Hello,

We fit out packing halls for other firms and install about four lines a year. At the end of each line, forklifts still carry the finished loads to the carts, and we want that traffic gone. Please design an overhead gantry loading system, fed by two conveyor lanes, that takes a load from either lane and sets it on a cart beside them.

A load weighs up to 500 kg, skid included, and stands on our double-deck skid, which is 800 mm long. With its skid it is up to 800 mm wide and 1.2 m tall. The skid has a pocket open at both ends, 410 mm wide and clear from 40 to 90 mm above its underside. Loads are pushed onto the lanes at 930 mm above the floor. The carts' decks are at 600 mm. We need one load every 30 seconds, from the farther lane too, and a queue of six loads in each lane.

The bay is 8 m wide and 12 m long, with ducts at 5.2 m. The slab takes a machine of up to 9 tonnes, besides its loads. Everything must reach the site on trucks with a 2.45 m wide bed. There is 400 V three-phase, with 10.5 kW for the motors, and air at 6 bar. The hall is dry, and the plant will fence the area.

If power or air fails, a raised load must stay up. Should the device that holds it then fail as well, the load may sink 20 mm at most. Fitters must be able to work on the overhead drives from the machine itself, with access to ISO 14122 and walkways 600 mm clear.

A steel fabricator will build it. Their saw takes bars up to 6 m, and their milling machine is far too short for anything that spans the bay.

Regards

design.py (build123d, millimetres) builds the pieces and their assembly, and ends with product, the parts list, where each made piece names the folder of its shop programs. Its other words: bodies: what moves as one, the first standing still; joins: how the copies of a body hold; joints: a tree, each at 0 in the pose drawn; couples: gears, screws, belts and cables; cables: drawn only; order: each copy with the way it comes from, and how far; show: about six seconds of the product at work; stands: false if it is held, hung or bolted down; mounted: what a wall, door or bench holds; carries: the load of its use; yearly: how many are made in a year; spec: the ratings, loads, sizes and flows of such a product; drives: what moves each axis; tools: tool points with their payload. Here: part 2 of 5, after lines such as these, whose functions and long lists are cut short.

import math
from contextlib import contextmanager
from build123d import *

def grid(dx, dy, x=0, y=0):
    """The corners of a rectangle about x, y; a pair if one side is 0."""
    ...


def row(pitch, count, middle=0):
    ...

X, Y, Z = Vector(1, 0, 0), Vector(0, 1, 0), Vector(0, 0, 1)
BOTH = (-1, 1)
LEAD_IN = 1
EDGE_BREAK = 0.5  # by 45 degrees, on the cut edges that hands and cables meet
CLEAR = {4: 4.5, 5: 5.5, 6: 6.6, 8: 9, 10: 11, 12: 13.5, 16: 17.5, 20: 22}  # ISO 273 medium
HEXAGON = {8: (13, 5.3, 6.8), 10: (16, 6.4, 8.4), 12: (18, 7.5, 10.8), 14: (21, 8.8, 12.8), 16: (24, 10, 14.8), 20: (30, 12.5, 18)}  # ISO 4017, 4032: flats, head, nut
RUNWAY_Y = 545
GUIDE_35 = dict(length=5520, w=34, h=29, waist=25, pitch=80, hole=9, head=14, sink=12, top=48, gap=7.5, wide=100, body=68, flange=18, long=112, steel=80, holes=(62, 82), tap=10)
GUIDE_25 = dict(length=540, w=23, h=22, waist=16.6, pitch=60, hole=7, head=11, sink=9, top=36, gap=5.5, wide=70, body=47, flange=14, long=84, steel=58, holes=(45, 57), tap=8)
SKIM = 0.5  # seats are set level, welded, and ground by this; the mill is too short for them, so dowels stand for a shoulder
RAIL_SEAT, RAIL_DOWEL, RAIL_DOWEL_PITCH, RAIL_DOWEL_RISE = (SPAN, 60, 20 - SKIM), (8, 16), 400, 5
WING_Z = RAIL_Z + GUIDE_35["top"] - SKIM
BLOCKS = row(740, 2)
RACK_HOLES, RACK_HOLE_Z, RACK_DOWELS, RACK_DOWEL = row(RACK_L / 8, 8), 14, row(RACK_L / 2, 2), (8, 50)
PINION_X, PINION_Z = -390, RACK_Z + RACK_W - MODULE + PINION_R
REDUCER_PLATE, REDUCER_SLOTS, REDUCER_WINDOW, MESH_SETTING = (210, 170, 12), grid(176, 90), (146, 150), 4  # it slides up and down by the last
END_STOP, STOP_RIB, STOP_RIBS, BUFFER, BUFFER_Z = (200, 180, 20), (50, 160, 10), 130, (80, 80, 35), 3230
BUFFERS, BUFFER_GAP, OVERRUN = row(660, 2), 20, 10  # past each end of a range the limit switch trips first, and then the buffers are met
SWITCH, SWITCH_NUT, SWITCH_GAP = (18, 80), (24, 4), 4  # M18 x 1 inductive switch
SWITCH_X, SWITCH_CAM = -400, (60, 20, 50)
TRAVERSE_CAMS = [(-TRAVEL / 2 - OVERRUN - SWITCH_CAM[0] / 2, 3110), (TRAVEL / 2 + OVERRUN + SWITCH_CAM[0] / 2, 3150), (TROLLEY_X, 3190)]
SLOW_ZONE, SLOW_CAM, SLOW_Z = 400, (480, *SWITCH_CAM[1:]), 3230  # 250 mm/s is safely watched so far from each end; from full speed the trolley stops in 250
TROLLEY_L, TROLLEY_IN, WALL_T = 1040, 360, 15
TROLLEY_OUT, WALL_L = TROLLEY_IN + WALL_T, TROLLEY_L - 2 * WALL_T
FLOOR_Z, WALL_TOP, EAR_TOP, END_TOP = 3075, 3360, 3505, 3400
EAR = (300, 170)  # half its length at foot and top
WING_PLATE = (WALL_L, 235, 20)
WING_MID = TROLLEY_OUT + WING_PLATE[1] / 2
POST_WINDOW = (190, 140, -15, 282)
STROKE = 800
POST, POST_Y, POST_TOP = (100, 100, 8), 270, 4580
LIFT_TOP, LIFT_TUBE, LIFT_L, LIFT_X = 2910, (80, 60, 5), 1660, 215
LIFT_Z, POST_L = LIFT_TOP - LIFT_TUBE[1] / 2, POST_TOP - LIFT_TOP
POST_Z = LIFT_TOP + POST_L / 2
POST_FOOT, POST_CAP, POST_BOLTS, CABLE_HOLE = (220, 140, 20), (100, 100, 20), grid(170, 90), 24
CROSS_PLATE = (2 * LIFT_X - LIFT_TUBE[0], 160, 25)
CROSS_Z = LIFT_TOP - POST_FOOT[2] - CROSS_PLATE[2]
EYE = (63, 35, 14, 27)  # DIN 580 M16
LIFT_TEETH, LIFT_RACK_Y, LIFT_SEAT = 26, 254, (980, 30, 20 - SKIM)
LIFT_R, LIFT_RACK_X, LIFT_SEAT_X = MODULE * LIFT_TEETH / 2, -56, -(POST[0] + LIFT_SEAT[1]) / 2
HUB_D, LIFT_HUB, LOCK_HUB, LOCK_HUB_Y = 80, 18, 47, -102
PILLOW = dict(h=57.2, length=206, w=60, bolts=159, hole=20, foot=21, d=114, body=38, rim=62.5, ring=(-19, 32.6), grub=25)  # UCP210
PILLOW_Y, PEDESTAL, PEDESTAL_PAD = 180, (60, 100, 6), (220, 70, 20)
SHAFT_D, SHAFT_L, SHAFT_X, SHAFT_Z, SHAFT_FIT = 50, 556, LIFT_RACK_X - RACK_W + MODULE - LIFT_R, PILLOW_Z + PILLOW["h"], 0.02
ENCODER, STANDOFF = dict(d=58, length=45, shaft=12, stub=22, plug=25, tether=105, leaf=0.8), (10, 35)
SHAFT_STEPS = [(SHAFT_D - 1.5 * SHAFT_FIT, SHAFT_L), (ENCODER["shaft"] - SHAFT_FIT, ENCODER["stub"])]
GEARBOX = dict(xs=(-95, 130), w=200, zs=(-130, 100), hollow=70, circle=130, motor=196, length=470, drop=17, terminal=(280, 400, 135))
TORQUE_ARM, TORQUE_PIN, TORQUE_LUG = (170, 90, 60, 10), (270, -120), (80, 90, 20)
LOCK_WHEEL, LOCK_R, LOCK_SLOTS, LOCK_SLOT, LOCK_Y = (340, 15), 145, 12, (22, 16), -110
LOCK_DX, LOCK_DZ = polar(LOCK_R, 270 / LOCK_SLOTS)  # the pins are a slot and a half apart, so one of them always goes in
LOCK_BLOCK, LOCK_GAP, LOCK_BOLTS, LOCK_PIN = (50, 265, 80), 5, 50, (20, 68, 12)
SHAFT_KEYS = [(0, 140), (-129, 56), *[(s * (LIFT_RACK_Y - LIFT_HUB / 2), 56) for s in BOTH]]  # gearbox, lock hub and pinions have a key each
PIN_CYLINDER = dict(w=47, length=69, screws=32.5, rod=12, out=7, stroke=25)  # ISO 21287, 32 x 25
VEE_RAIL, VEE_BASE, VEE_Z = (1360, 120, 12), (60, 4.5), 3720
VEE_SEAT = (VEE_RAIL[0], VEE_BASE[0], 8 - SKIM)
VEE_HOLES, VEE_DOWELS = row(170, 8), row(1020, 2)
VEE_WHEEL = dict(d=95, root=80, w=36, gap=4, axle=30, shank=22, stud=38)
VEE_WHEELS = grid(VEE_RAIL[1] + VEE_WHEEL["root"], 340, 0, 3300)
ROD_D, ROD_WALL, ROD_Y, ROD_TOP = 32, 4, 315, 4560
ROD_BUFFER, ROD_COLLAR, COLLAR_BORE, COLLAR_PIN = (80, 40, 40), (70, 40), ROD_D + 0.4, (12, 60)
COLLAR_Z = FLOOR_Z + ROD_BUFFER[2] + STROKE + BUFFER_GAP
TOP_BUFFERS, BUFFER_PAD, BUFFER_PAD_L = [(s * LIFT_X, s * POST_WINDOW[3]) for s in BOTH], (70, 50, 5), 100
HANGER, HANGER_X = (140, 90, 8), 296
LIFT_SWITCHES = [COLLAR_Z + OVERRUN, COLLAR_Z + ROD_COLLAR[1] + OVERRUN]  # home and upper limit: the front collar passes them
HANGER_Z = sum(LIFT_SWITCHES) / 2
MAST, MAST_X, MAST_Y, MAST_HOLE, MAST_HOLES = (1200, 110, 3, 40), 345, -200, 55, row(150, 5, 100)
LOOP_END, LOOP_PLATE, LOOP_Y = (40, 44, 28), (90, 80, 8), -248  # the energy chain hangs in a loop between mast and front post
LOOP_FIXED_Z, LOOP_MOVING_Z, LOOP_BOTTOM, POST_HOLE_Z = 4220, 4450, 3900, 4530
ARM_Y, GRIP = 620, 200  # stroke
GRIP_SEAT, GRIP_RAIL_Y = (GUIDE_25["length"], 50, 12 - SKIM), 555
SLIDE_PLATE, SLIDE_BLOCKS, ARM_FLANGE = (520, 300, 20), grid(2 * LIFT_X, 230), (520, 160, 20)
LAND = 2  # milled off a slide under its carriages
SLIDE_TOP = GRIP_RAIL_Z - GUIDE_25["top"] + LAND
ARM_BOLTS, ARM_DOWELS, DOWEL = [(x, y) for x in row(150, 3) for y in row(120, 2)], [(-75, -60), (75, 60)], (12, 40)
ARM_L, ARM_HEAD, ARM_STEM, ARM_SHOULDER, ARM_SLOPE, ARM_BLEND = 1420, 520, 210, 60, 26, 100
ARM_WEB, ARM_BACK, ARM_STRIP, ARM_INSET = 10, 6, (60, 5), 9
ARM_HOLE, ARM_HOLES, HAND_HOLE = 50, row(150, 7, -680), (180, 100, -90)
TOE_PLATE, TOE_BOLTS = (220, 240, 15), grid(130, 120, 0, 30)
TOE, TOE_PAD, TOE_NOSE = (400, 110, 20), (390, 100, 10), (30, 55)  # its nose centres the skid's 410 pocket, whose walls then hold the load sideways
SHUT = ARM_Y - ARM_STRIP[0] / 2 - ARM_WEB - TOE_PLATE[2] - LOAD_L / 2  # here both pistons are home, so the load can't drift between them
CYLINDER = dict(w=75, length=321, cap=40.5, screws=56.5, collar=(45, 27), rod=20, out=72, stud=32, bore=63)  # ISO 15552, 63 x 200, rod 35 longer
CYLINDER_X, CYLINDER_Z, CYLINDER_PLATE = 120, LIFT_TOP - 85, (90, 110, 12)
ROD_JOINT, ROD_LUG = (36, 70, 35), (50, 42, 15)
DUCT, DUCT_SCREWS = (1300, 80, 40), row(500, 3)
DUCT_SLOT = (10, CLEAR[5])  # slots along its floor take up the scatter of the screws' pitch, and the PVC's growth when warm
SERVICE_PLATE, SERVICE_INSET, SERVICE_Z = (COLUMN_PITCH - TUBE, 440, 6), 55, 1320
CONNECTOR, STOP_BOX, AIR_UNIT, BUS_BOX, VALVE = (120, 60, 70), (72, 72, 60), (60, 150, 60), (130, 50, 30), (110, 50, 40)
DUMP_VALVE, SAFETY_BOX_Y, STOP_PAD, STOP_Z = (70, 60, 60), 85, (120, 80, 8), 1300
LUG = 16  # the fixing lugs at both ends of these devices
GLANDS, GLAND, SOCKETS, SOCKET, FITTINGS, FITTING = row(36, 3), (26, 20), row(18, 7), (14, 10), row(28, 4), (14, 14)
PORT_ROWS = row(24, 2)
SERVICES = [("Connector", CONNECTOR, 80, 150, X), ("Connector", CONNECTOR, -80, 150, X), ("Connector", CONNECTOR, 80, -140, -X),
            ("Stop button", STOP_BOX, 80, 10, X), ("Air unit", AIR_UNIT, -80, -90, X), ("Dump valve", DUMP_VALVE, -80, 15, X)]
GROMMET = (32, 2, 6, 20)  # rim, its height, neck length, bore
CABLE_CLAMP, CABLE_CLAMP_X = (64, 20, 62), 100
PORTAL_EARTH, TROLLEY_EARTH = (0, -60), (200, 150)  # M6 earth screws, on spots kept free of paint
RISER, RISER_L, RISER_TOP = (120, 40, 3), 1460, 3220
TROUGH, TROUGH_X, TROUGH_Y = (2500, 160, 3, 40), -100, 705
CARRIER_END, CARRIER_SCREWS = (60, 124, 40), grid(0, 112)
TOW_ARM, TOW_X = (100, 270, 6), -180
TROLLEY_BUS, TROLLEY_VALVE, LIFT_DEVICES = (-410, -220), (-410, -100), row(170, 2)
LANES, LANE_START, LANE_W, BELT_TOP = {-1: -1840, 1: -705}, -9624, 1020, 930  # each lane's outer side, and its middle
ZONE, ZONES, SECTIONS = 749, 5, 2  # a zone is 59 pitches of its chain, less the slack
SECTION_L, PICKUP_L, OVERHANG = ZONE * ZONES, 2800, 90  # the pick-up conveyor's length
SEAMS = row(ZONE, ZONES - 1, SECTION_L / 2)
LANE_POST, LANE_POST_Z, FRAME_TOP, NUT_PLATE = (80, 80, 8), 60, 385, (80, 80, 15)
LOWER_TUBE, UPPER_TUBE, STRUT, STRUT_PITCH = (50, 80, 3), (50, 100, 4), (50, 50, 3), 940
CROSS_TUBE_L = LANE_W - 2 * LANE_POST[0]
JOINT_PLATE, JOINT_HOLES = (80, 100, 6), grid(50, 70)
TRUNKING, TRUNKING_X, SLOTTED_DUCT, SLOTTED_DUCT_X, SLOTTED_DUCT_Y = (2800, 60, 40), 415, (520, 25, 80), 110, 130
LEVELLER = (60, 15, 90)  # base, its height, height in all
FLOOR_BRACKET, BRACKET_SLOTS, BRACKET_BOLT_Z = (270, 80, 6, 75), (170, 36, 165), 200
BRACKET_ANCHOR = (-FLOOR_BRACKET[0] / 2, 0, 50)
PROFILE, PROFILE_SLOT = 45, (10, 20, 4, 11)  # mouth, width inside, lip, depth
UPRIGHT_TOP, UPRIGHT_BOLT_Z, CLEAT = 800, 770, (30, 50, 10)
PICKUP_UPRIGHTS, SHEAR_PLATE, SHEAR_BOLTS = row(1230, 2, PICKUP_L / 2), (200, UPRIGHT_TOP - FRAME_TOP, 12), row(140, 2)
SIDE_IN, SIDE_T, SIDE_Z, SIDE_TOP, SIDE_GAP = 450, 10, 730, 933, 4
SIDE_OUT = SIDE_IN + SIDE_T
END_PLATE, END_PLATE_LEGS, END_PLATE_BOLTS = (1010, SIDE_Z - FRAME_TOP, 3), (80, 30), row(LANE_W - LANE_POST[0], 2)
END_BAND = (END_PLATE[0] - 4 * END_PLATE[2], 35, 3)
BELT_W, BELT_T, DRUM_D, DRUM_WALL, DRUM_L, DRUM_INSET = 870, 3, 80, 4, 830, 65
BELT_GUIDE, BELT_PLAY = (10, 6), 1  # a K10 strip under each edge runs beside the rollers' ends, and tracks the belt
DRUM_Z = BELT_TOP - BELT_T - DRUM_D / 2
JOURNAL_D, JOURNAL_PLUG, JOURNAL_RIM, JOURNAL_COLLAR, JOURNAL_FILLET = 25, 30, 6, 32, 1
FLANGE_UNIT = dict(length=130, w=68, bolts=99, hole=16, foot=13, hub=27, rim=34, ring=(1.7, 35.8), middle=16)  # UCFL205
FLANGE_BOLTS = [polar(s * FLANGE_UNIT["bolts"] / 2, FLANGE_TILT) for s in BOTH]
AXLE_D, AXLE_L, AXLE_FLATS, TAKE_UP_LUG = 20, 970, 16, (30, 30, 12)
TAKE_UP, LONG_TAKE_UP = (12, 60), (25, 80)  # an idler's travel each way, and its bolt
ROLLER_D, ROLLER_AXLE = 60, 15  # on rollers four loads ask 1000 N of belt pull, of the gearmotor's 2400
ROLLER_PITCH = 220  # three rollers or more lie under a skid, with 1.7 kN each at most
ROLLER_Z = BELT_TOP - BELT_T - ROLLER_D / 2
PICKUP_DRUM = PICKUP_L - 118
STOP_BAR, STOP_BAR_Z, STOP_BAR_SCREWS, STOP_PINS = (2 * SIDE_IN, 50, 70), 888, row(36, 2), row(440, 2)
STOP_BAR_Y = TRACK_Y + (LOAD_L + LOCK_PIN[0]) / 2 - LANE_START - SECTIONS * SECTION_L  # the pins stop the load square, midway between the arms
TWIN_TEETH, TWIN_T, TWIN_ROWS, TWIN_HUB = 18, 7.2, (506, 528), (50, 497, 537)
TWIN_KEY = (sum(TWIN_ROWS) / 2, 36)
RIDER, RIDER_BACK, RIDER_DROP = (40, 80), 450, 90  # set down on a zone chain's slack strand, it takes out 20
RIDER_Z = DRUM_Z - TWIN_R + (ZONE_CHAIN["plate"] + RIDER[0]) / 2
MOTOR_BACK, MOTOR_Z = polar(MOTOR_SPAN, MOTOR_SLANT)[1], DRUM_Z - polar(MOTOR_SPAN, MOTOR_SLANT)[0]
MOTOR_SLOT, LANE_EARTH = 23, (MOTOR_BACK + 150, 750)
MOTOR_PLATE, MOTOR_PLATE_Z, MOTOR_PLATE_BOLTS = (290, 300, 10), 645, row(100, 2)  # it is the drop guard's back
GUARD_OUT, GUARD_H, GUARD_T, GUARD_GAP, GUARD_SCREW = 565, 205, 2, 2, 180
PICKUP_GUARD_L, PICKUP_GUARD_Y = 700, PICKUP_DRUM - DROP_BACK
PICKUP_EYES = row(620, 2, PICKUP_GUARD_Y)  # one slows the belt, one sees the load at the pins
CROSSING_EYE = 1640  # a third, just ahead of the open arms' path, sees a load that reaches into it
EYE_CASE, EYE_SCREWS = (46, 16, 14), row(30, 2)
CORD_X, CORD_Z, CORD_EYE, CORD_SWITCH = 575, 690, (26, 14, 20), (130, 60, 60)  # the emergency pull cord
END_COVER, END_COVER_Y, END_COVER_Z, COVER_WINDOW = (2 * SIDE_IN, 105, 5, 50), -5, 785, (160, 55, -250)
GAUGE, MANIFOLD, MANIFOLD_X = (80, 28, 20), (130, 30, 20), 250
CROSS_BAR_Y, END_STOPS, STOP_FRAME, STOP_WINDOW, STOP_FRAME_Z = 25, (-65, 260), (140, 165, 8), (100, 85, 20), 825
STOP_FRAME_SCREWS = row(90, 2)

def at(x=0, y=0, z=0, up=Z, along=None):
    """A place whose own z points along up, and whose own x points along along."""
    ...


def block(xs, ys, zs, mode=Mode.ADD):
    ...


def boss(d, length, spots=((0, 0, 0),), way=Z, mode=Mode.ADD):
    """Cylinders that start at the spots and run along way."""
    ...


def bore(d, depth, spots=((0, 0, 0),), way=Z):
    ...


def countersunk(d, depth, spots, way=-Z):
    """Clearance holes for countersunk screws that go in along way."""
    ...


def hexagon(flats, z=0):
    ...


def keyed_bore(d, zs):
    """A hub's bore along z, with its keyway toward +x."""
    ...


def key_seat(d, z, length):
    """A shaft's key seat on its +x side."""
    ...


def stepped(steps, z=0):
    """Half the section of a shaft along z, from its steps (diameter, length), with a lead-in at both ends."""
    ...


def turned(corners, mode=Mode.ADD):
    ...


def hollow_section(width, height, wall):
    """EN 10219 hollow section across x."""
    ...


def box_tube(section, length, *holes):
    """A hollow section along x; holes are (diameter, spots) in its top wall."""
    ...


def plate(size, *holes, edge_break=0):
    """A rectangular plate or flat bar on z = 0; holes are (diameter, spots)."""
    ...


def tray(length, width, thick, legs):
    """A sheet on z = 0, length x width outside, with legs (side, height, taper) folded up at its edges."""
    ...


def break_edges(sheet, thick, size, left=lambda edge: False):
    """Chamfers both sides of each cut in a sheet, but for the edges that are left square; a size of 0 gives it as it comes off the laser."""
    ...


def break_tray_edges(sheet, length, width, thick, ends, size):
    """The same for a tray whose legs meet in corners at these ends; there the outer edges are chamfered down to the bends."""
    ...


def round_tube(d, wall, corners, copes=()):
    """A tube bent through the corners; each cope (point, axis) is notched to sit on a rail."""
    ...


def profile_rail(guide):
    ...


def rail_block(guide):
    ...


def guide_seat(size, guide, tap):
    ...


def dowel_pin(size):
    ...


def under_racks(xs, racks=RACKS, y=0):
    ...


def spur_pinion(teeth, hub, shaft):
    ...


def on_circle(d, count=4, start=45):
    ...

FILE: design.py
def make_buffer():
    with BuildPart() as buffer:
        boss(*BUFFER[:2])
        fillet(buffer.edges().sort_by(Axis.Z)[-1], 8)
        boss(12, BUFFER[2], way=-Z)
    return buffer.part


def make_switch_cam():
    return plate(SWITCH_CAM)


def make_slow_cam():
    return plate(SLOW_CAM)


def make_proximity_switch():
    with BuildPart() as switch:
        boss(*SWITCH)
        boss(12, 14, [(0, 0, SWITCH[1])])  # M12 plug
    return switch.part


def make_switch_nut():
    with BuildPart() as nut:
        extrude(hexagon(SWITCH_NUT[0]), SWITCH_NUT[1])
        bore(SWITCH[0], SWITCH_NUT[1])
    return nut.part


# ---------------------------------------------------------------- trolley


def lugs(size, x=0, y=0):
    return grid(size[0] + LUG, 0, x, y)


LOCK_X, LOCK_FACE = SHAFT_X - LOCK_DX, LOCK_Y + LOCK_GAP + LOCK_BLOCK[2]
LOCK_FEET = grid(0, LOCK_BOLTS, LOCK_X, LOCK_FACE - LOCK_BLOCK[2] / 2)
RODS = [(-s * LIFT_X, s * ROD_Y) for s in BOTH]
WALL_SWITCHES = [(SWITCH_X, SLOW_Z), *[(SWITCH_X, z) for _, z in TRAVERSE_CAMS], (LIFT_X, COLLAR_Z - STROKE - OVERRUN)]
LEAD_HOLE = (LIFT_X + 60, COLLAR_Z - STROKE - OVERRUN)


def make_trolley_floor(edge_break=EDGE_BREAK):
    length, width, x, y = POST_WINDOW
    with BuildPart() as floor:
        with BuildSketch():
            Rectangle(TROLLEY_L, 2 * TROLLEY_OUT)
            with Locations((x, y), (x, -y)):
                RectangleRounded(length, width, 10, mode=Mode.SUBTRACT)
        extrude(amount=WALL_T)
        break_edges(floor, WALL_T, edge_break)
        tapped = lugs(BUS_BOX, *TROLLEY_BUS) + lugs(VALVE, *TROLLEY_VALVE) + grid(0, CABLE_CLAMP[0] + LUG, CABLE_CLAMP_X, -PILLOW_Y)
        for d, spots in ((ROD_BUFFER[1], RODS), (12, TOP_BUFFERS), (6, [TROLLEY_EARTH]), (5, tapped)):
            bore(d, WALL_T, [(*spot, 0) for spot in spots])
        countersunk(12, WALL_T, [(*spot, 0) for spot in LOCK_FEET], Z)
    return floor.part


def trolley_wall(edge_break, *holes):
    """A side wall; its own y is the height above the trolley's floor."""
    side = [(WALL_L / 2, FLOOR_Z), (WALL_L / 2, WALL_TOP), (EAR[0], WALL_TOP), (EAR[1], EAR_TOP)]
    with BuildPart() as wall:
        with BuildSketch():
            Polygon(*[(x, z - FLOOR_Z) for x, z in side], *[(-x, z - FLOOR_Z) for x, z in reversed(side)], align=None)
        extrude(amount=WALL_T)
        break_edges(wall, WALL_T, edge_break)
        for d, spots in ((VEE_WHEEL["shank"], VEE_WHEELS), *holes):
            bore(d, WALL_T, [(x, z - FLOOR_Z, 0) for x, z in spots])
    return wall.part


def make_front_wall(edge_break=EDGE_BREAK):
    return trolley_wall(edge_break, (SWITCH[0], WALL_SWITCHES), (CABLE_HOLE, [LEAD_HOLE]))


def make_rear_wall(edge_break=EDGE_BREAK):
    with BuildPart() as wall:
        add(trolley_wall(edge_break, (10, [(PINION_X + x, PINION_Z + z) for x, z in REDUCER_SLOTS]), (CLEAR[5], [(SHAFT_X, SHAFT_Z + ENCODER["tether"])])))
        with BuildSketch():
            with Locations((PINION_X, PINION_Z - FLOOR_Z)):
                RectangleRounded(*REDUCER_WINDOW, 8)
        extrude(amount=WALL_T, mode=Mode.SUBTRACT)
    return wall.part


def make_end_wall(edge_break=EDGE_BREAK):
    tip = TROLLEY_OUT + WING_PLATE[1]
    side = [(TROLLEY_OUT, FLOOR_Z), (TROLLEY_OUT, WING_Z), (tip, WING_Z), (tip, WALL_TOP), (TROLLEY_OUT, END_TOP)]
    with BuildPart() as wall:
        with BuildSketch():
            Polygon(*[(y, z - FLOOR_Z) for y, z in side], *[(-y, z - FLOOR_Z) for y, z in reversed(side)], align=None)
            with Locations(*grid(TROLLEY_OUT, 0, 0, (WALL_TOP - FLOOR_Z) / 2)):
                RectangleRounded(180, 200, 40, mode=Mode.SUBTRACT)  # air for the motors
        extrude(amount=WALL_T)
        break_edges(wall, WALL_T, edge_break)
    return wall.part


WING_LAND = (RUNWAY_Y - WING_MID - GUIDE_35["wide"] / 2 - 1, WING_PLATE[1] / 2)


def make_wing_plate(edge_break=EDGE_BREAK):
    """It lies upside down: the land for its two carriages is on top."""
    with BuildPart() as wing:
        add(plate(WING_PLATE, (CLEAR[10], [spot for x in BLOCKS for spot in grid(*GUIDE_35["holes"], x, RUNWAY_Y - WING_MID)]), edge_break=edge_break))
        block(row(WALL_L, 2), WING_LAND, (WING_PLATE[2] - SKIM, WING_PLATE[2]), Mode.SUBTRACT)
    return wing.part


def make_switch_hanger():
    return plate(HANGER, (SWITCH[0], [(HANGER[0] / 2 - MAST_Y - ROD_Y, z - HANGER_Z) for z in LIFT_SWITCHES]))


def make_loop_plate():
    return plate(LOOP_PLATE, (5, lugs(LOOP_END, 0, MAST_Y - LOOP_PLATE[1] / 2 - LOOP_Y)))


def make_pedestal():
    return box_tube(PEDESTAL, PEDESTAL_PAD[0])


def make_pedestal_pad():
    return plate(PEDESTAL_PAD, (16, grid(PILLOW["bolts"], 0)))


def make_torque_lug():
    return plate(TORQUE_LUG, (CLEAR[16], [(0, SHAFT_Z + TORQUE_PIN[1] - FLOOR_Z - TORQUE_LUG[1] / 2)]))


def make_cable_mast(edge_break=EDGE_BREAK):
    *size, rim = MAST
    with BuildPart() as mast:
        tray(*size, [(Y, rim), (-Y, rim)])
        bore(MAST_HOLE, size[2], [(x, 0, 0) for x in MAST_HOLES])
        break_edges(mast, size[2], edge_break)
    return mast.part


# ---------------------------------------------------------------- lift


def make_lift_shaft():
    with BuildPart() as shaft:
        turned(stepped(SHAFT_STEPS, -SHAFT_L / 2))
        for z, length in SHAFT_KEYS:
            key_seat(SHAFT_D, z, length)
    return shaft.part


def make_lift_gearmotor():
    g = GEARBOX
    start, z = g["xs"][1], -g["drop"]
    with BuildPart() as case:
        block(g["xs"], row(g["w"], 2), g["zs"])
        fillet(case.edges().filter_by(Axis.Y), 35)
        boss(g["motor"] - 20, g["length"], [(start, 0, z)], X)
        with BuildSketch(Plane((start + 40, 0, z), x_dir=Y, z_dir=X)):  # cooling fins
            with PolarLocations(g["motor"] / 2 - 7, 20):
                Rectangle(13, 5)
        extrude(amount=g["length"] / 2)
        boss(g["motor"], g["length"] / 3, [(start + g["length"], 0, z)], -X)  # cowl over brake and fan
        block(g["terminal"][:2], row(g["w"] / 2, 2), (0, g["terminal"][2]))
        bore(g["hollow"] + 0.1, g["w"], [(0, -g["w"] / 2, 0)], Y)
        bore(160.2, 50.1, [(0, -25.05, 0)], Y)  # the output wheel's room
        bore(10, 22, [(x, g["w"] / 2, v) for x, v in on_circle(g["circle"])], -Y)
    return case.part


def make_lift_hollow_shaft():
    with BuildPart() as sleeve:
        boss(GEARBOX["hollow"], GEARBOX["w"], [(0, 0, -GEARBOX["w"] / 2)])
        boss(160, 50, [(0, 0, -25)])
        keyed_bore(SHAFT_D, row(GEARBOX["w"], 2))
    return sleeve.part


def make_torque_arm(edge_break=EDGE_BREAK):
    ring, hole, eye, thick = TORQUE_ARM
    reach = math.hypot(*TORQUE_PIN)
    angle, lean = math.degrees(math.atan2(*TORQUE_PIN[::-1])), math.degrees(math.acos((ring - eye) / 2 / reach))
    with BuildPart() as arm:
        with BuildSketch():
            with BuildLine():
                big = CenterArc((0, 0), ring / 2, angle + lean, 360 - 2 * lean)
                small = CenterArc(TORQUE_PIN, eye / 2, angle - lean, 2 * lean)
                Line(big @ 1, small @ 0)
                Line(small @ 1, big @ 0)
            make_face()
            Circle(hole / 2, mode=Mode.SUBTRACT)
        extrude(amount=thick)
        break_edges(arm, thick, edge_break)
        bore(CLEAR[10], thick, [(x, y, 0) for x, y in on_circle(GEARBOX["circle"])])
        bore(CLEAR[16], thick, [(*TORQUE_PIN, 0)])
    return arm.part


def make_pillow_block():
    p = PILLOW
    with BuildPart() as housing:
        with BuildSketch(Plane.XY.offset(-p["h"])):
            RectangleRounded(p["length"], p["w"], 18)
        extrude(amount=p["foot"])
        with BuildSketch(Plane.XZ):
            Circle(p["d"] / 2)
            Rectangle(p["d"], p["h"], align=(Align.CENTER, Align.MAX))
        extrude(amount=p["body"] / 2, both=True)
        boss(7, p["d"] / 2 + 8)  # grease nipple
        bore(p["rim"] + 0.1, p["w"], [(0, -p["w"] / 2, 0)], Y)
        bore(p["rim"] + 12.1, 12.1, [(0, -6.05, 0)], Y)  # ball track
        bore(p["hole"], p["foot"], [(x, 0, -p["h"]) for x in row(p["bolts"], 2)])
    return housing.part


def make_pillow_block_ring():
    low, high = PILLOW["ring"]
    with BuildPart() as ring:
        boss(PILLOW["rim"], high - low, [(0, 0, low)])
        boss(PILLOW["rim"] + 12, 12, [(0, 0, -6)])  # the balls
        bore(SHAFT_D, high - low, [(0, 0, low)])
        bore(8, PILLOW["rim"], [(0, 0, PILLOW["grub"])], X)
    return ring.part


def make_lift_pinion():
    return spur_pinion(LIFT_TEETH, (HUB_D, LIFT_HUB), SHAFT_D)


LIFT_SEAT_HOLES, LIFT_SEAT_DOWELS = [under_racks(xs, 1, LIFT_SEAT_X - LIFT_RACK_X + RACK_HOLE_Z) for xs in (RACK_HOLES, RACK_DOWELS)]


def make_lift_rack_seat():
    return plate(LIFT_SEAT, (8, LIFT_SEAT_HOLES), (RACK_DOWEL[0], LIFT_SEAT_DOWELS))


def make_lock_wheel(edge_break=EDGE_BREAK):
    width, span = LOCK_SLOT
    with BuildPart() as wheel:
        with BuildSketch():
            Circle(LOCK_WHEEL[0] / 2)
            Circle(HUB_D / 2 + 0.1, mode=Mode.SUBTRACT)
            with PolarLocations(0, LOCK_SLOTS):
                SlotArc(Edge.make_circle(LOCK_R, start_angle=-span / 2, end_angle=span / 2), width, mode=Mode.SUBTRACT)
        extrude(amount=LOCK_WHEEL[1])
        break_edges(wheel, LOCK_WHEEL[1], edge_break)
    return wheel.part


def lock_hub_blank():
    return stepped([(HUB_D, LOCK_HUB)])


def make_lock_hub():
    with BuildPart() as hub:
        turned(lock_hub_blank())
        keyed_bore(SHAFT_D, (0, LOCK_HUB))
        bore(8, HUB_D, [(0, 0, LOCK_HUB - 9)], -X)
    return hub.part


LOCK_PINS = row(2 * LOCK_DZ, 2, SHAFT_Z - FLOOR_Z)
PIN_SCREWS = [(s * PIN_CYLINDER["screws"] / 2,) * 2 for s in BOTH]


def make_lock_block():
    width, height, thick = LOCK_BLOCK
    with BuildPart() as guide:
        block(row(width, 2), (0, height), (0, thick))
        bore(LOCK_PIN[0], thick, [(0, y, 0) for y in LOCK_PINS])
        bore(5, 18, [(dx, y - dy, 0) for y in LOCK_PINS for dx, dy in PIN_SCREWS])
        bore(12, 30, [(0, 0, z) for z in row(LOCK_BOLTS, 2, thick / 2)], Y)
    return guide.part


def lock_pin_blank(stock=0):
    d, length, stud = LOCK_PIN
    return stepped([(8, stud - 3), (6, 3), (d - 0.06 + stock, length)], -stud)


def make_lock_pin():
    with BuildPart() as pin:
        turned(lock_pin_blank())
    return pin.part


def make_pin_cylinder():
    c = PIN_CYLINDER
    with BuildPart() as barrel:
        with BuildSketch():
            RectangleRounded(c["w"], c["w"], 5)
        extrude(amount=-c["length"])
        bore(c["rod"] + 0.1, 20, way=-Z)
        bore(32.1, c["stroke"] + 12, [(0, 0, -15)], -Z)
        bore(CLEAR[5], c["length"], [(x, y, 0) for x, y in grid(c["screws"], c["screws"])], -Z)
        boss(12, 14, [(-c["w"] / 2, 0, -9)], -X)  # air at this fitting draws the rod in against the spring
        for z in (-20, -45):  # reed switches
            block((-c["w"] / 2 - 3, -c["w"] / 2), (8, 13), row(20, 2, z))
    return barrel.part


def make_pin_cylinder_rod():
    c = PIN_CYLINDER
    with BuildPart() as rod:
        boss(c["rod"], c["out"] + c["stroke"] + 15, [(0, 0, c["out"])], -Z)
        boss(32, 12, [(0, 0, -15 - c["stroke"])], -Z)
        bore(8, LOCK_PIN[2] + 2, [(0, 0, c["out"])], -Z)
    return rod.part


def make_encoder():
    e = ENCODER
    with BuildPart() as case:
        boss(e["d"], e["length"] - 10)
        boss(14, e["d"] / 2 + 15, [(0, 0, e["plug"])], Y)
        block((-12, 12), (0, e["tether"] + 10), (0, e["leaf"]))  # the spring tether keeps it from turning, and lets it follow the shaft
        bore(CLEAR[5], e["leaf"], [(0, e["tether"], 0)])
        bore(24.1, 30, [(0, 0, e["length"] - 40)])
        bore(44.2, 4.1, [(0, 0, e["length"] - 40.05)])
    return case.part


def make_standoff():
    with BuildPart() as pillar:
        extrude(hexagon(STANDOFF[0]), STANDOFF[1])
        bore(5, STANDOFF[1])
    return pillar.part


def make_encoder_hub():
    e = ENCODER
    with BuildPart() as hub:
        boss(24, 40, [(0, 0, e["length"])], -Z)
        boss(44, 4, [(0, 0, e["length"] - 40)])  # code disc
        bore(e["shaft"], e["stub"], [(0, 0, e["length"])], -Z)
        bore(4, 12, [(0, 0, e["length"] - 5)], Y)
    return hub.part


def make_guide_stud():
    v = VEE_WHEEL
    with BuildPart() as stud:
        turned(stepped([(20, v["stud"] - 13), (v["shank"] - 0.03, 13), (v["axle"] + 12, v["gap"] - 0.03), (v["axle"], v["w"] - 4.94), (v["axle"] + 12, 4.97)], -v["stud"]))
    return stud.part


def make_guide_wheel():
    v = VEE_WHEEL
    low, high, middle, deep, inside = v["gap"], v["gap"] + v["w"], v["gap"] + v["w"] / 2, (v["d"] - v["root"]) / 2, v["axle"] / 2 + 0.02
    with BuildPart() as wheel:
        turned([(inside, low), (v["d"] / 2, low), (v["d"] / 2, middle - deep), (v["root"] / 2, middle), (v["d"] / 2, middle + deep), (v["d"] / 2, high),
                (inside + 7, high), (inside + 7, high - 5), (inside, high - 5)])
    return wheel.part


def make_vee_rail():
    (length, width, thick), (foot, rise) = VEE_RAIL, VEE_BASE
    side = [(foot / 2, 0), (foot / 2, rise), ((width - thick) / 2, rise), (width / 2 - 1, rise + thick / 2 - 1), (width / 2 - 1, rise + thick / 2 + 1), ((width - thick) / 2, rise + thick)]
    with BuildPart() as rail:
        with BuildSketch(Plane.YZ):
            Polygon(*side, *[(-y, z) for y, z in reversed(side)], align=None)
        extrude(amount=length / 2, both=True)
        with Locations(*[(x, 0, rise + thick) for x in VEE_HOLES]):
            CounterBoreHole(CLEAR[8] / 2, 7.5, 10)
        bore(RAIL_DOWEL[0], rise + thick, [(x, 0, 0) for x in VEE_DOWELS])
    return rail.part


def make_vee_rail_seat():
    return plate(VEE_SEAT, (8, [(x, 0) for x in VEE_HOLES]), (RAIL_DOWEL[0], [(x, 0) for x in VEE_DOWELS]))


def make_guide_post():
    half, wall = POST[0] / 2, POST[2]
    with BuildPart() as post:
        extrude(hollow_section(*POST), POST_L / 2, both=True)
        bore(8, wall, [(VEE_Z - POST_Z + x, 0, half) for x in VEE_HOLES], -Z)
        bore(5, wall, [(x, -half, z) for x, z in lugs(LOOP_END, LOOP_MOVING_Z - POST_Z, -POST_Y - LOOP_Y)], Y)
        bore(CABLE_HOLE, wall, [(POST_HOLE_Z - POST_Z, -half, 0)], Y)
    return post.part


def make_post_foot():
    return plate(POST_FOOT, (CLEAR[12], POST_BOLTS), (CABLE_HOLE, [(0, 0)]))


def make_post_cap():
    return plate(POST_CAP, (16, [(0, 0)]))


def make_eye_bolt():
    outside, inside, collar, shank = EYE
    with BuildPart() as eye:
        with Locations(at(0, 0, outside / 2 + 2, Y)):
            Torus((outside + inside) / 4, (outside - inside) / 4)
        boss(inside, collar)
        boss(16, shank, way=-Z)
    return eye.part


COLLAR_PIN_X = COLLAR_Z + ROD_COLLAR[1] / 2 - LIFT_TOP


def make_stop_rod():
    with BuildPart() as rod:
        add(round_tube(ROD_D, ROD_WALL, [(0, 0, 0), (ROD_TOP - LIFT_TOP, 0, 0)]))
        bore(COLLAR_PIN[0], ROD_D, [(COLLAR_PIN_X, 0, -ROD_D / 2)])
    return rod.part


def make_rod_plug():
    with BuildPart() as plug:
        turned(stepped([(ROD_D - 2 * ROD_WALL + 0.6, 15), (ROD_D, 5)], -15))  # the rubber is squeezed into the bore
    return plug.part


def make_buffer_pad():
    return box_tube(BUFFER_PAD, BUFFER_PAD_L)


def make_rod_buffer():
    outside, inside, height = ROD_BUFFER
    with BuildPart() as ring:
        boss(outside, height)
        bore(inside, height)
    return ring.part


def make_stop_collar():
    d, height = ROD_COLLAR
    with BuildPart() as collar:
        turned(stepped([ROD_COLLAR]))
        bore(COLLAR_BORE, height)
        bore(COLLAR_PIN[0], d, [(0, -d / 2, height / 2)], Y)
    return collar.part


def make_collar_pin():
    d, length = COLLAR_PIN
    with BuildPart() as pin:
        turned(stepped([COLLAR_PIN], -length / 2))
        bore(d - 5, length, [(0, 0, -length / 2)])  # its slot is closed in the hole
    return pin.part


# ---------------------------------------------------------------- lift frame and gripper


def make_lift_side_tube():
    width, _, wall = LIFT_TUBE
    with BuildPart() as tube:
        extrude(hollow_section(*LIFT_TUBE), LIFT_L / 2, both=True)
        chamfer(tube.edges().filter_by(Plane.YZ), EDGE_BREAK)
        bore(5, wall, [(x, width / 2, 0) for x in DUCT_SCREWS], -Y)
    return tube.part


def make_lift_end_tube():
    width, height, wall = LIFT_TUBE
    return box_tube((height, width, wall), CROSS_PLATE[0], (5, lugs(BUS_BOX, LIFT_DEVICES[0]) + lugs(VALVE, LIFT_DEVICES[1])))


def make_cross_plate():
    return plate(CROSS_PLATE, (12, POST_BOLTS), (CABLE_HOLE, [(0, 0)]))


def make_grip_rail_seat():
    return guide_seat(GRIP_SEAT, GUIDE_25, 6)


def make_grip_rail():
    return profile_rail(GUIDE_25)


def make_grip_block():
    return rail_block(GUIDE_25)


CYLINDER_PLATE_Z = CROSS_Z + CROSS_PLATE[2] - CYLINDER_PLATE[1] / 2


def make_cylinder_plate():
    y = CYLINDER_Z - CYLINDER_PLATE_Z
    return plate(CYLINDER_PLATE, (CYLINDER["collar"][0] + 0.5, [(0, y)]), (CLEAR[8], grid(CYLINDER["screws"], CYLINDER["screws"], 0, y)))


def make_grip_cylinder():
    c = CYLINDER
    ports = (-c["cap"] / 2, c["cap"] / 2 - c["length"])
    with BuildPart() as barrel:
        with BuildSketch():
            RectangleRounded(c["w"] - 3, c["w"] - 3, 14)
        extrude(amount=-c["length"])
        for z in ports:
            block(row(c["w"], 2), row(c["w"], 2), row(c["cap"], 2, z))
        boss(*c["collar"])
        boss(22, 30, [(-c["w"] / 2, 0, z) for z in ports], -X)  # pilot check valves
        for z in (-60, 60 - c["length"]):  # reed switches
            block((-c["w"] / 2 - 3, 0), (-3, 3), row(26, 2, z))
        bore(c["rod"] + 0.1, 80, [(0, 0, c["collar"][1])], -Z)
        bore(c["bore"] + 0.1, GRIP + 30, [(0, 0, -45)], -Z)
        bore(8, 16, [(x, y, 0) for x, y in grid(c["screws"], c["screws"])], -Z)
    return barrel.part


def make_grip_cylinder_rod():
    c = CYLINDER
    with BuildPart() as rod:
        turned(stepped([(c["bore"], 30), (c["rod"], 45 + c["out"] + GRIP), (16, c["stud"])], SHUT - GRIP - 75))
    return rod.part


def make_rod_joint():
    d, length, stud = ROD_JOINT
    with BuildPart() as coupling:
        turned(stepped([(d - 8, length / 2), (d, length / 2), (16, stud)]))
        bore(16, CYLINDER["stud"] + 2)
    return coupling.part


SLIDE_LAND = (LIFT_X - GUIDE_25["wide"] / 2 - 1, SLIDE_PLATE[0] / 2)

def make_slide_plate(edge_break=EDGE_BREAK):
    _, width, thick = SLIDE_PLATE
    screws = [spot for x, y in SLIDE_BLOCKS for spot in grid(*GUIDE_25["holes"][::-1], x, y)]
    with BuildPart() as slide:
        add(plate(SLIDE_PLATE, (CLEAR[8], screws), (16, ARM_BOLTS), (DOWEL[0], ARM_DOWELS), edge_break=edge_break))
        for s in BOTH:
            block([s * x for x in SLIDE_LAND], row(width, 2), (thick - LAND, thick), Mode.SUBTRACT)
    return slide.part


def make_rod_lug():
    return plate(ROD_LUG, (CLEAR[16], [(0, CYLINDER_Z - SLIDE_TOP - ROD_LUG[1] / 2)]))


def make_arm_flange(edge_break=EDGE_BREAK):
    return plate(ARM_FLANGE, (CLEAR[16], ARM_BOLTS), (DOWEL[0], ARM_DOWELS), edge_break=edge_break)


def make_dowel():
    return dowel_pin(DOWEL)


def arm_edge(inset=0):
    """The corners of an arm's edge from head to tip, inset from its outline."""
    shoulder = ARM_SHOULDER - inset * math.tan(math.radians(ARM_SLOPE / 2))
    neck = shoulder + (ARM_HEAD - ARM_STEM) / 2 / math.tan(math.radians(ARM_SLOPE))
    return [(ARM_HEAD / 2 - inset, 0), (ARM_HEAD / 2 - inset, -shoulder), (ARM_STEM / 2 - inset, -neck), (ARM_STEM / 2 - inset, -ARM_L)]


def arm_plate(thick, edge_break, hand_hole):
    with BuildPart() as web:
        with BuildSketch() as outline:
            Polygon(*[(-x, y) for x, y in arm_edge()], *reversed(arm_edge()), align=None)
            levels = outline.vertices().group_by(Axis.Y)
            fillet(levels[1] + levels[2], ARM_BLEND)
            fillet(outline.vertices().group_by(Axis.Y)[0], 5)
            with Locations(*[(0, y) for y in ARM_HOLES]):
                Circle(ARM_HOLE / 2, mode=Mode.SUBTRACT)
            if hand_hole:
                with Locations((0, HAND_HOLE[2])):
                    SlotOverall(*HAND_HOLE[:2], mode=Mode.SUBTRACT)
        extrude(amount=thick)
        break_edges(web, thick, edge_break)
        if not hand_hole:
            bore(10, thick, [(x, TOE_PLATE[1] / 2 - ARM_L + y, 0) for x, y in TOE_BOLTS])
    return web.part


def make_arm_web(edge_break=EDGE_BREAK):
    return arm_plate(ARM_WEB, edge_break, hand_hole=False)


def make_arm_back(edge_break=EDGE_BREAK):
    return arm_plate(ARM_BACK, edge_break, hand_hole=True)


def make_arm_side():
    with BuildPart() as strip:
        with BuildLine() as path:
            FilletPolyline(*arm_edge(ARM_INSET), radius=ARM_BLEND)
        with BuildSketch(Plane.XZ):
            with Locations(arm_edge(ARM_INSET)[0]):
                Rectangle(ARM_STRIP[1], ARM_STRIP[0])
        sweep(path=path.wire())
    return strip.part


def make_toe_plate():
    with BuildPart() as back:
        add(plate(TOE_PLATE))
        countersunk(10, TOE_PLATE[2], [(x, y, 0) for x, y in TOE_BOLTS], Z)
    return back.part


def tapered_toe(size, edge_break=0):
    (width, length, thick), (across, along) = size, TOE_NOSE
    side = [(width / 2, -length / 2), (width / 2, length / 2 - along), (width / 2 - across, length / 2)]
    with BuildPart() as toe:
        with BuildSketch():
            Polygon(*side, *[(-x, y) for x, y in reversed(side)], align=None)
        extrude(amount=thick)
        break_edges(toe, thick, edge_break)
    return toe.part


def make_toe(edge_break=EDGE_BREAK):
    return tapered_toe(TOE, edge_break)


def make_toe_pad():
    return tapered_toe(TOE_PAD)


def make_wiring_duct():
    with BuildPart() as duct:
        block(row(DUCT[0], 2), row(DUCT[1], 2, -15), (0, DUCT[2]))
        block(row(DUCT[0], 2), row(DUCT[1] - 4, 2, -15), (2, DUCT[2] - 2), Mode.SUBTRACT)
        with BuildSketch():
            with Locations(*[(x, 0) for x in DUCT_SCREWS]):
                SlotOverall(*DUCT_SLOT)
        extrude(amount=2, mode=Mode.SUBTRACT)
        bore(12, 2, [(x, 0, DUCT[2]) for x in DUCT_SCREWS], -Z)
    return duct.part


# ---------------------------------------------------------------- supply


def device(size):
    """The case of a bought device, with a fixing lug at each end."""
    block(row(size[0], 2), row(size[1], 2), (0, size[2]))
    block(row(size[0] + 2 * LUG, 2), row(LUG, 2), (0, 5))
    bore(CLEAR[5], 5, [(x, y, 0) for x, y in lugs(size)])


def make_connector():
    with BuildPart() as housing:
        device(CONNECTOR)
        boss(*GLAND, [(x, CONNECTOR[1] / 2, CONNECTOR[2] / 2) for x in GLANDS], Y)
        block(row(CONNECTOR[0] - 16, 2), row(CONNECTOR[1] - 24, 2), (CONNECTOR[2] - 15, CONNECTOR[2]), Mode.SUBTRACT)  # the cabinet's plug goes in here
    return housing.part


def make_stop_button():
    with BuildPart() as station:
        device(STOP_BOX)
        turned(stepped([(30, 20), (40, 19)], STOP_BOX[2] - LEAD_IN))
    return station.part


def make_air_unit():
    with BuildPart() as unit:
        device(AIR_UNIT)
        boss(40, 20, [(0, 30, AIR_UNIT[2])])  # gauge
        boss(44, 50, [(0, -AIR_UNIT[1] / 2, AIR_UNIT[2] / 2)], -Y)  # filter bowl
        boss(34, 18, [(0, -35, AIR_UNIT[2])])  # shut-off knob, which takes a padlock
    return unit.part


def make_dump_valve():
    with BuildPart() as valve:
        device(DUMP_VALVE)
        boss(24, 35, [(0, -10, DUMP_VALVE[2])])  # silencer
    return valve.part


def make_stop_pad():
    return plate(STOP_PAD, (5, lugs(STOP_BOX)))


def make_fieldbus_box():
    with BuildPart() as box:
        device(BUS_BOX)
        boss(*SOCKET, [(x, y, BUS_BOX[2]) for x in SOCKETS for y in PORT_ROWS])  # M12 sockets
    return box.part


def make_safety_box():
    return make_fieldbus_box()


def make_valve():
    with BuildPart() as valve:
        device(VALVE)
        boss(*FITTING, [(x, y, VALVE[2]) for x in FITTINGS for y in PORT_ROWS])  # push-in fittings and plug
    return valve.part


def make_cable_clamp():
    across, along, height = CABLE_CLAMP
    with BuildPart() as clamp:
        device(CABLE_CLAMP)
        block(row(across - 12, 2), row(along, 2), (6, height - 6), Mode.SUBTRACT)  # without the rubber inserts that grip each line
    return clamp.part


def make_grommet():
    rim, height, neck, inside = GROMMET
    with BuildPart() as bush:
        boss(rim, height)
        boss(CABLE_HOLE, neck, way=-Z)  # its ribbed neck, as squeezed into the hole
        bore(inside, height + neck, [(0, 0, -neck)])
    return bush.part


def make_service_plate(edge_break=EDGE_BREAK):
    return plate(SERVICE_PLATE, (5, [spot for _, size, x, y, _ in SERVICES for spot in lugs(size, x, y)] + lugs(BUS_BOX, 0, SAFETY_BOX_Y)), (6, [PORTAL_EARTH]), edge_break=edge_break)


def make_cable_riser():
    with BuildPart() as riser:
        extrude(hollow_section(*RISER), RISER_L / 2, both=True)
        chamfer(riser.edges().filter_by(Plane.YZ), EDGE_BREAK)
    return riser.part


def make_cable_trough(edge_break=EDGE_BREAK):
    *size, rim = TROUGH
    with BuildPart() as trough:
        tray(*size, [(Y, rim), (-Y, rim)])
        break_edges(trough, size[2], edge_break)
    return trough.part


CARRIER_PAD = (CARRIER_END[0], CARRIER_END[1] + 2, 10)


def make_carrier_pad():
    return plate(CARRIER_PAD, (5, CARRIER_SCREWS))


def make_carrier_end():
    length, width, height = CARRIER_END
    with BuildPart() as end:
        block(row(length, 2), row(width, 2), (0, height))
        block(row(length, 2), row(width - 22, 2), (8, height - 8), Mode.SUBTRACT)
        bore(CLEAR[5], height, [(x, y, 0) for x, y in CARRIER_SCREWS])
    return end.part


def make_loop_end():
    length, width, height = LOOP_END
    with BuildPart() as end:
        device(LOOP_END)
        block(row(length, 2), row(width - 22, 2), (11, height - 3), Mode.SUBTRACT)
    return end.part


TOW_Y = TROUGH_Y + TROUGH[1] / 2 - TOW_ARM[1] / 2


def make_tow_arm():
    return plate(TOW_ARM, (5, [(x, y + TROUGH_Y - TOW_Y) for x, y in CARRIER_SCREWS]))


# ---------------------------------------------------------------- conveyor lanes

LANE_POST_L = FRAME_TOP - NUT_PLATE[2] - LANE_POST_Z
LANE_POST_MID = LANE_POST_Z + LANE_POST_L / 2


def make_corner_post():
    return box_tube(LANE_POST, LANE_POST_L, (8, grid(0, BRACKET_SLOTS[1], BRACKET_BOLT_Z - LANE_POST_MID)))


def make_nut_plate():
    return plate(NUT_PLATE, (16, [(0, 0)]))


def make_joint_plate():
    return plate(JOINT_PLATE, (8, JOINT_HOLES))


def make_levelling_foot():
    base, thick, height = LEVELLER
    with BuildPart() as foot:
        turned([(0, 0), (base / 2, 0), (base / 2, thick / 2), (12, thick), (8, thick), (8, height), (0, height)])
        extrude(hexagon(HEXAGON[16][0], thick), HEXAGON[16][1])
    return foot.part


def make_floor_bracket():
    (height, width, thick, foot), (slot, apart, z) = FLOOR_BRACKET, BRACKET_SLOTS
    with BuildPart() as bracket:
        tray(height, width, thick, [(-X, foot)])
        with BuildSketch():
            with Locations(*grid(0, apart, z - height / 2)):
                SlotOverall(slot, CLEAR[8])
        extrude(amount=thick, mode=Mode.SUBTRACT)
        bore(CLEAR[12], thick, [BRACKET_ANCHOR], X)
    return bracket.part


def between_posts(length):
    return length - 2 * (OVERHANG + LANE_POST[0])


def make_lower_tube():
    return box_tube(LOWER_TUBE, between_posts(SECTION_L))


def make_upper_tube():
    return box_tube(UPPER_TUBE, between_posts(SECTION_L))


def make_short_lower_tube():
    return box_tube(LOWER_TUBE, between_posts(PICKUP_L))


def make_short_upper_tube():
    return box_tube(UPPER_TUBE, between_posts(PICKUP_L))


def make_lower_cross_tube():
    return box_tube(LOWER_TUBE, CROSS_TUBE_L)


def make_upper_cross_tube():
    return box_tube(UPPER_TUBE, CROSS_TUBE_L)


def make_middle_cross_tube():
    return box_tube(STRUT, LANE_W - 2 * LOWER_TUBE[0])


STRUT_L = FRAME_TOP - UPPER_TUBE[1] - LANE_POST_Z - LOWER_TUBE[1]


def make_strut():
    return box_tube(STRUT, STRUT_L)


def make_cleat():
    return plate(CLEAT, (CLEAR[8], [(0, 0)]))


def profile_outline():
    """The stock 45 x 45 T-slot section, its hollows left out"""
    (mouth, wide, lip, deep), h = PROFILE_SLOT, PROFILE / 2
    half = [(h, h - 2), (h, mouth / 2), (h - lip, mouth / 2), (h - lip, wide / 2), (h - deep + lip, wide / 2), (h - deep, wide / 2 - lip)]
    side = [Vector(x, -y) for x, y in half] + [Vector(x, y) for x, y in reversed(half)]
    return [(round(p.X, 3), round(p.Y, 3)) for turn in range(0, 360, 90) for p in (corner.rotate(Axis.Z, turn) for corner in side)]


def profile_bar(length):
    with BuildSketch(Plane.YZ) as section:
        Polygon(*profile_outline(), align=None)
    extrude(section.sketch, length)


def make_upright():
    with BuildPart() as upright:
        profile_bar(UPRIGHT_TOP - FRAME_TOP)
        bore(8, PROFILE, [(CLEAT[1] / 2, 0, -PROFILE / 2)])
        bore(8, PROFILE, [(z - FRAME_TOP, -PROFILE / 2, 0) for z in (UPRIGHT_BOLT_Z, CORD_Z)], Y)
    return upright.part


def make_cross_bar():
    with BuildPart() as bar:
        profile_bar(2 * SIDE_IN)
        for s in BOTH:
            bore(8, 24, [(SIDE_IN + s * SIDE_IN, 0, 0)], -s * X)
        bore(8, PROFILE, [(SIDE_IN + x + dx, -PROFILE / 2, 0) for x in END_STOPS for dx in STOP_FRAME_SCREWS], Y)
    return bar.part


def make_stop_frame():
    with BuildPart() as frame:
        with BuildSketch():
            RectangleRounded(*STOP_FRAME[:2], 5)
            with Locations((0, STOP_WINDOW[2])):
                RectangleRounded(*STOP_WINDOW[:2], 5, mode=Mode.SUBTRACT)
        extrude(amount=STOP_FRAME[2])
        bore(CLEAR[8], STOP_FRAME[2], [(x, UPRIGHT_BOLT_Z - STOP_FRAME_Z, 0) for x in STOP_FRAME_SCREWS])
    return frame.part


def make_end_plate(edge_break=EDGE_BREAK):
    (_, height, thick), (foot, lip) = END_PLATE, END_PLATE_LEGS
    with BuildPart() as end:
        tray(*END_PLATE, [(-Y, foot), (Y, lip), (X, foot, lip - foot), (-X, foot, foot - lip)])
        break_tray_edges(end, *END_PLATE, (X, -X), edge_break)
        bore(CLEAR[16], thick, [(x, -height / 2, foot - LANE_POST[0] / 2) for x in END_PLATE_BOLTS], Y)
    return end.part


def make_end_band(edge_break=EDGE_BREAK):
    return plate(END_BAND, (CLEAR[8], [(0, 0)]), edge_break=edge_break)


def make_end_cover(edge_break=EDGE_BREAK):
    (*size, rim), thick = END_COVER, END_COVER[2]
    with BuildPart() as cover:
        tray(*size, [(X, rim), (-X, rim)])
        with BuildSketch():
            with Locations((COVER_WINDOW[2], 0)):
                RectangleRounded(*COVER_WINDOW[:2], 5)
        extrude(amount=thick, mode=Mode.SUBTRACT)
        break_edges(cover, thick, edge_break)
        bore(CLEAR[10], thick, [(0, 0, 0), (MANIFOLD_X, 0, 0), (MANIFOLD_X - 40, 0, 0)])
        bore(5, thick, [(x, y, 0) for x, y in lugs(MANIFOLD, MANIFOLD_X)])
        for s in BOTH:
            bore(CLEAR[8], thick, [(s * SIDE_IN, END_COVER_Z - UPRIGHT_BOLT_Z, CROSS_BAR_Y - END_COVER_Y)], -s * X)
    return cover.part


def make_pressure_gauge():
    d, height, stud = GAUGE
    with BuildPart() as gauge:
        turned(stepped([(10, stud), (d, height)], -stud))
        bore(d - 12, 3, [(0, 0, height)], -Z)
    return gauge.part


def make_air_manifold():
    with BuildPart() as manifold:
        device(MANIFOLD)
        boss(22, 25, [(x, 0, MANIFOLD[2]) for x in row(48, 3)])  # quick couplings
    return manifold.part


def plastic_duct(size):
    length, width, height = size
    block(row(length, 2), row(width, 2), (0, height))
    block(row(length, 2), row(width - 4, 2), (2, height - 2), Mode.SUBTRACT)


def make_trunking():
    with BuildPart() as duct:
        plastic_duct(TRUNKING)
    return duct.part


def make_slotted_duct():
    length, width, height = SLOTTED_DUCT
    with BuildPart() as duct:
        plastic_duct(SLOTTED_DUCT)
        with Locations(*[(x, 0, height / 2) for x in row(40, length // 40)]):
            Box(8, width, height - 20, mode=Mode.SUBTRACT)
    return duct.part


def make_cord_eye():
    outside, inside, stud = CORD_EYE
    reach = CORD_X - SIDE_OUT - PROFILE
    with BuildPart() as eye:
        with Locations(at(0, 0, reach, X)):
            Torus((outside + inside) / 4, (outside - inside) / 4)
        boss(8, reach - inside / 2 - 2)
        boss(16, 5)
        boss(8, PROFILE_SLOT[3] + stud, way=-Z)
    return eye.part


def make_cord_switch():
    with BuildPart() as switch:
        device(CORD_SWITCH)
        boss(24, 12, [(0, 0, CORD_SWITCH[2])])  # reset button
    return switch.part


DRIVE_DRUMS, IDLERS, GUARDS = [row(ZONE, ZONES, SECTION_L / 2 + shift) for shift in (ZONE / 2 - DRUM_INSET, DRUM_INSET - ZONE / 2, 0)]


def guard_screws(length, middles=(0,)):
    return [y for middle in middles for y in row(length - 2 * GUARD_SCREW, 2, middle)]


def rollers(idlers, drums):
    """The carrying rollers, evenly spaced between each idler and its drum."""
    span = drums[0] - idlers[0]
    gaps = round(span / ROLLER_PITCH)
    return [y for idler in idlers for y in row(span / gaps, gaps - 1, idler + span / 2)]


def side_rail(length, idlers, drums, take_up, holes, screws, eyes, edge_break):
    """A side plate; its own x runs along the lane, and its own y is the height above its lower edge. Drums and idlers lift out of its slots."""
    axis, top, slack = DRUM_Z - SIDE_Z, SIDE_TOP - SIDE_Z, take_up[0] + AXLE_D - 1
    bearings = [(y + dy, DRUM_Z + dz) for y in drums for dy, dz in FLANGE_BOLTS]
    motor, earth = [(drums[-1] - MOTOR_BACK + dy, UPRIGHT_BOLT_Z) for dy in MOTOR_PLATE_BOLTS], (drums[-1] - LANE_EARTH[0], LANE_EARTH[1])
    with BuildPart() as rail:
        with BuildSketch():
            with Locations((SIDE_GAP / 2, 0)):
                Rectangle(length - SIDE_GAP, top, align=Align.MIN)
            with Locations(*[(y + slack, axis) for y in idlers]):
                RectangleRounded(slack + take_up[0] + AXLE_D / 2, AXLE_FLATS + 0.5, 2, align=(Align.MAX, Align.CENTER), mode=Mode.SUBTRACT)
                Rectangle(AXLE_D + 1, top, align=(Align.MAX, Align.MIN), mode=Mode.SUBTRACT)
            with Locations(*[(y, top) for y in drums]):
                SlotCenterToCenter(2 * (top - axis), JOURNAL_COLLAR + 4, rotation=90, mode=Mode.SUBTRACT)
        extrude(amount=SIDE_T)
        break_edges(rail, SIDE_T, edge_break, left=lambda edge: all(abs((edge @ t).Y - axis) < AXLE_D / 2 for t in (0, 0.5, 1)))  # the idlers' shoulders seat there
        for y in drums[1:]:
            with BuildSketch():
                with Locations((y - RIDER_BACK, RIDER_Z - RIDER_DROP / 2 - SIDE_Z)):
                    SlotCenterToCenter(RIDER_DROP, CLEAR[10], rotation=90)
            extrude(amount=SIDE_T, mode=Mode.SUBTRACT)
        for d, spots in ((CLEAR[8], [(y, ROLLER_Z) for y in rollers(idlers, drums)]), (14, bearings), (10, motor), (6, [earth]), *holes):
            bore(d, SIDE_T, [(y, z - SIDE_Z, 0) for y, z in spots])
        bore(5, 15, [(y, top, SIDE_T / 2) for y in screws + [eye + dy for eye in eyes for dy in EYE_SCREWS]], -Y)
    return rail.part


def make_side_rail(edge_break=EDGE_BREAK):
    holes = [(CLEAR[8], [(y, UPRIGHT_BOLT_Z) for y in (CROSS_BAR_Y, *SEAMS)])]
    return side_rail(SECTION_L, IDLERS, DRIVE_DRUMS, TAKE_UP, holes, guard_screws(ZONE, GUARDS), SEAMS, edge_break)


PICKUP_GUARD_SCREWS = guard_screws(PICKUP_GUARD_L, [PICKUP_GUARD_Y])


def make_short_side_rail(edge_break=EDGE_BREAK):
    screws = [(y, UPRIGHT_BOLT_Z) for y in PICKUP_UPRIGHTS] + [(STOP_BAR_Y, STOP_BAR_Z + dz) for dz in STOP_BAR_SCREWS]
    holes = [(CLEAR[8], screws), (10, [(PICKUP_L / 2 + dy, UPRIGHT_BOLT_Z) for dy in SHEAR_BOLTS])]
    return side_rail(PICKUP_L, [DRUM_INSET], [PICKUP_DRUM], LONG_TAKE_UP, holes, PICKUP_GUARD_SCREWS, [CROSSING_EYE, *PICKUP_EYES], edge_break)


def make_shear_plate(edge_break=EDGE_BREAK):
    middle = FRAME_TOP + SHEAR_PLATE[1] / 2
    return plate(SHEAR_PLATE, (CLEAR[10] + 1, [(x, UPRIGHT_BOLT_Z - middle) for x in SHEAR_BOLTS]), (5, lugs(CORD_SWITCH, 0, CORD_Z - middle)), edge_break=edge_break)


def make_take_up_lug():
    return plate(TAKE_UP_LUG, (8, [(0, 0)]))


def roller_shell(d, wall, axle):
    with BuildPart() as shell:
        turned(stepped([(d, DRUM_L)], -DRUM_L / 2))
        bore(axle + 0.06, DRUM_L, [(0, 0, -DRUM_L / 2)])
        bore(d - 2 * wall, DRUM_L - 39.9, [(0, 0, 19.95 - DRUM_L / 2)])
    return shell.part


def roller_axle(d, length):
    end = (length - DRUM_L) / 2 + 20
    turned(stepped([(d, end), (d + 5, length - 2 * end), (d, end)], -length / 2))


def make_roller_shell():
    return roller_shell(ROLLER_D, 2, ROLLER_AXLE)


def make_roller_axle():
    with BuildPart() as axle:
        roller_axle(ROLLER_AXLE, 2 * SIDE_IN)
        for s in BOTH:
            bore(8, 20, [(0, 0, s * SIDE_IN)], -s * Z)
    return axle.part


def belt(span):
    with BuildPart() as loop:
        with BuildSketch(Plane.YZ):
            with Locations((span / 2, 0)):
                SlotCenterToCenter(span, DRUM_D + 2 * BELT_T)
                SlotCenterToCenter(span, DRUM_D, mode=Mode.SUBTRACT)
        extrude(amount=BELT_W / 2, both=True)
        for x in row(DRUM_L + 2 * BELT_PLAY + BELT_GUIDE[0], 2):  # their flanks are drawn square
            with BuildSketch(Plane.YZ.offset(x)):
                with Locations((span / 2, 0)):
                    SlotCenterToCenter(span, DRUM_D + BELT_T)
                    SlotCenterToCenter(span, DRUM_D - 2 * BELT_GUIDE[1], mode=Mode.SUBTRACT)
            extrude(amount=BELT_GUIDE[0] / 2, both=True)
    return loop.part


def make_belt():
    return belt(ZONE - 2 * DRUM_INSET)


def make_long_belt():
    return belt(PICKUP_DRUM - DRUM_INSET)


def make_drum_tube():
    return round_tube(DRUM_D, DRUM_WALL, [(x, 0, 0) for x in row(DRUM_L - 2 * JOURNAL_RIM, 2)])


JOURNAL_SHOULDER = SIDE_OUT + FLANGE_UNIT["ring"][0]


def journal_blank(end, stock=0):
    """A drum's journal, whose rim stops on the tube's end; its own z is measured from the lane's middle."""
    steps = [(DRUM_D - 2 * DRUM_WALL - 0.1, JOURNAL_PLUG), (DRUM_D - 1, JOURNAL_RIM), (JOURNAL_COLLAR, JOURNAL_SHOULDER - DRUM_L / 2), (JOURNAL_D - SHAFT_FIT + stock, end - JOURNAL_SHOULDER)]
    return stepped(steps, DRUM_L / 2 - JOURNAL_RIM - JOURNAL_PLUG)


def drum_journal(end):
    with BuildPart() as journal:
        turned(journal_blank(end))
        shoulder = journal.edges().filter_by(GeomType.CIRCLE).filter_by_position(Axis.Z, JOURNAL_SHOULDER - 0.1, JOURNAL_SHOULDER + 0.1)
        fillet(shoulder.sort_by(SortBy.RADIUS)[0], JOURNAL_FILLET)
    return journal.part


def make_drive_journal():
    with BuildPart() as journal:
        add(drum_journal(TWIN_HUB[2]))
        key_seat(JOURNAL_D, *TWIN_KEY)
    return journal.part


def make_plain_journal():
    return drum_journal(TWIN_HUB[1])


def make_idler_axle():
    with BuildPart() as axle:
        roller_axle(AXLE_D, AXLE_L)
        for x, z in grid(2, 2):
            block((x * AXLE_FLATS / 2, x * AXLE_D), row(AXLE_D, 2), (z * SIDE_IN, z * AXLE_L), Mode.SUBTRACT)
    return axle.part


def make_idler_shell():
    return roller_shell(DRUM_D, DRUM_WALL, AXLE_D)


def make_flange_bearing():
    f = FLANGE_UNIT
    with BuildPart() as housing:
        with BuildSketch():
            SlotOverall(f["length"], f["length"] - f["bolts"])
            Ellipse(f["bolts"] / 2, f["w"] / 2)
        extrude(amount=f["foot"])
        boss(f["w"] - 4, f["hub"])
        bore(f["rim"] + 0.1, f["hub"])
        bore(f["rim"] + 8.1, 8.1, [(0, 0, f["middle"] - 4.05)])  # ball track
        bore(f["hole"], f["foot"], [(x, 0, 0) for x in row(f["bolts"], 2)])
    return housing.part


def make_flange_bearing_ring():
    f, (low, high) = FLANGE_UNIT, FLANGE_UNIT["ring"]
    with BuildPart() as ring:
        boss(f["rim"], high - low, [(0, 0, low)])
        boss(f["rim"] + 8, 8, [(0, 0, f["middle"] - 4)])  # the balls
        bore(JOURNAL_D, high)
        bore(JOURNAL_D + 2 * JOURNAL_FILLET, low + JOURNAL_FILLET)  # its rounded corner
    return ring.part
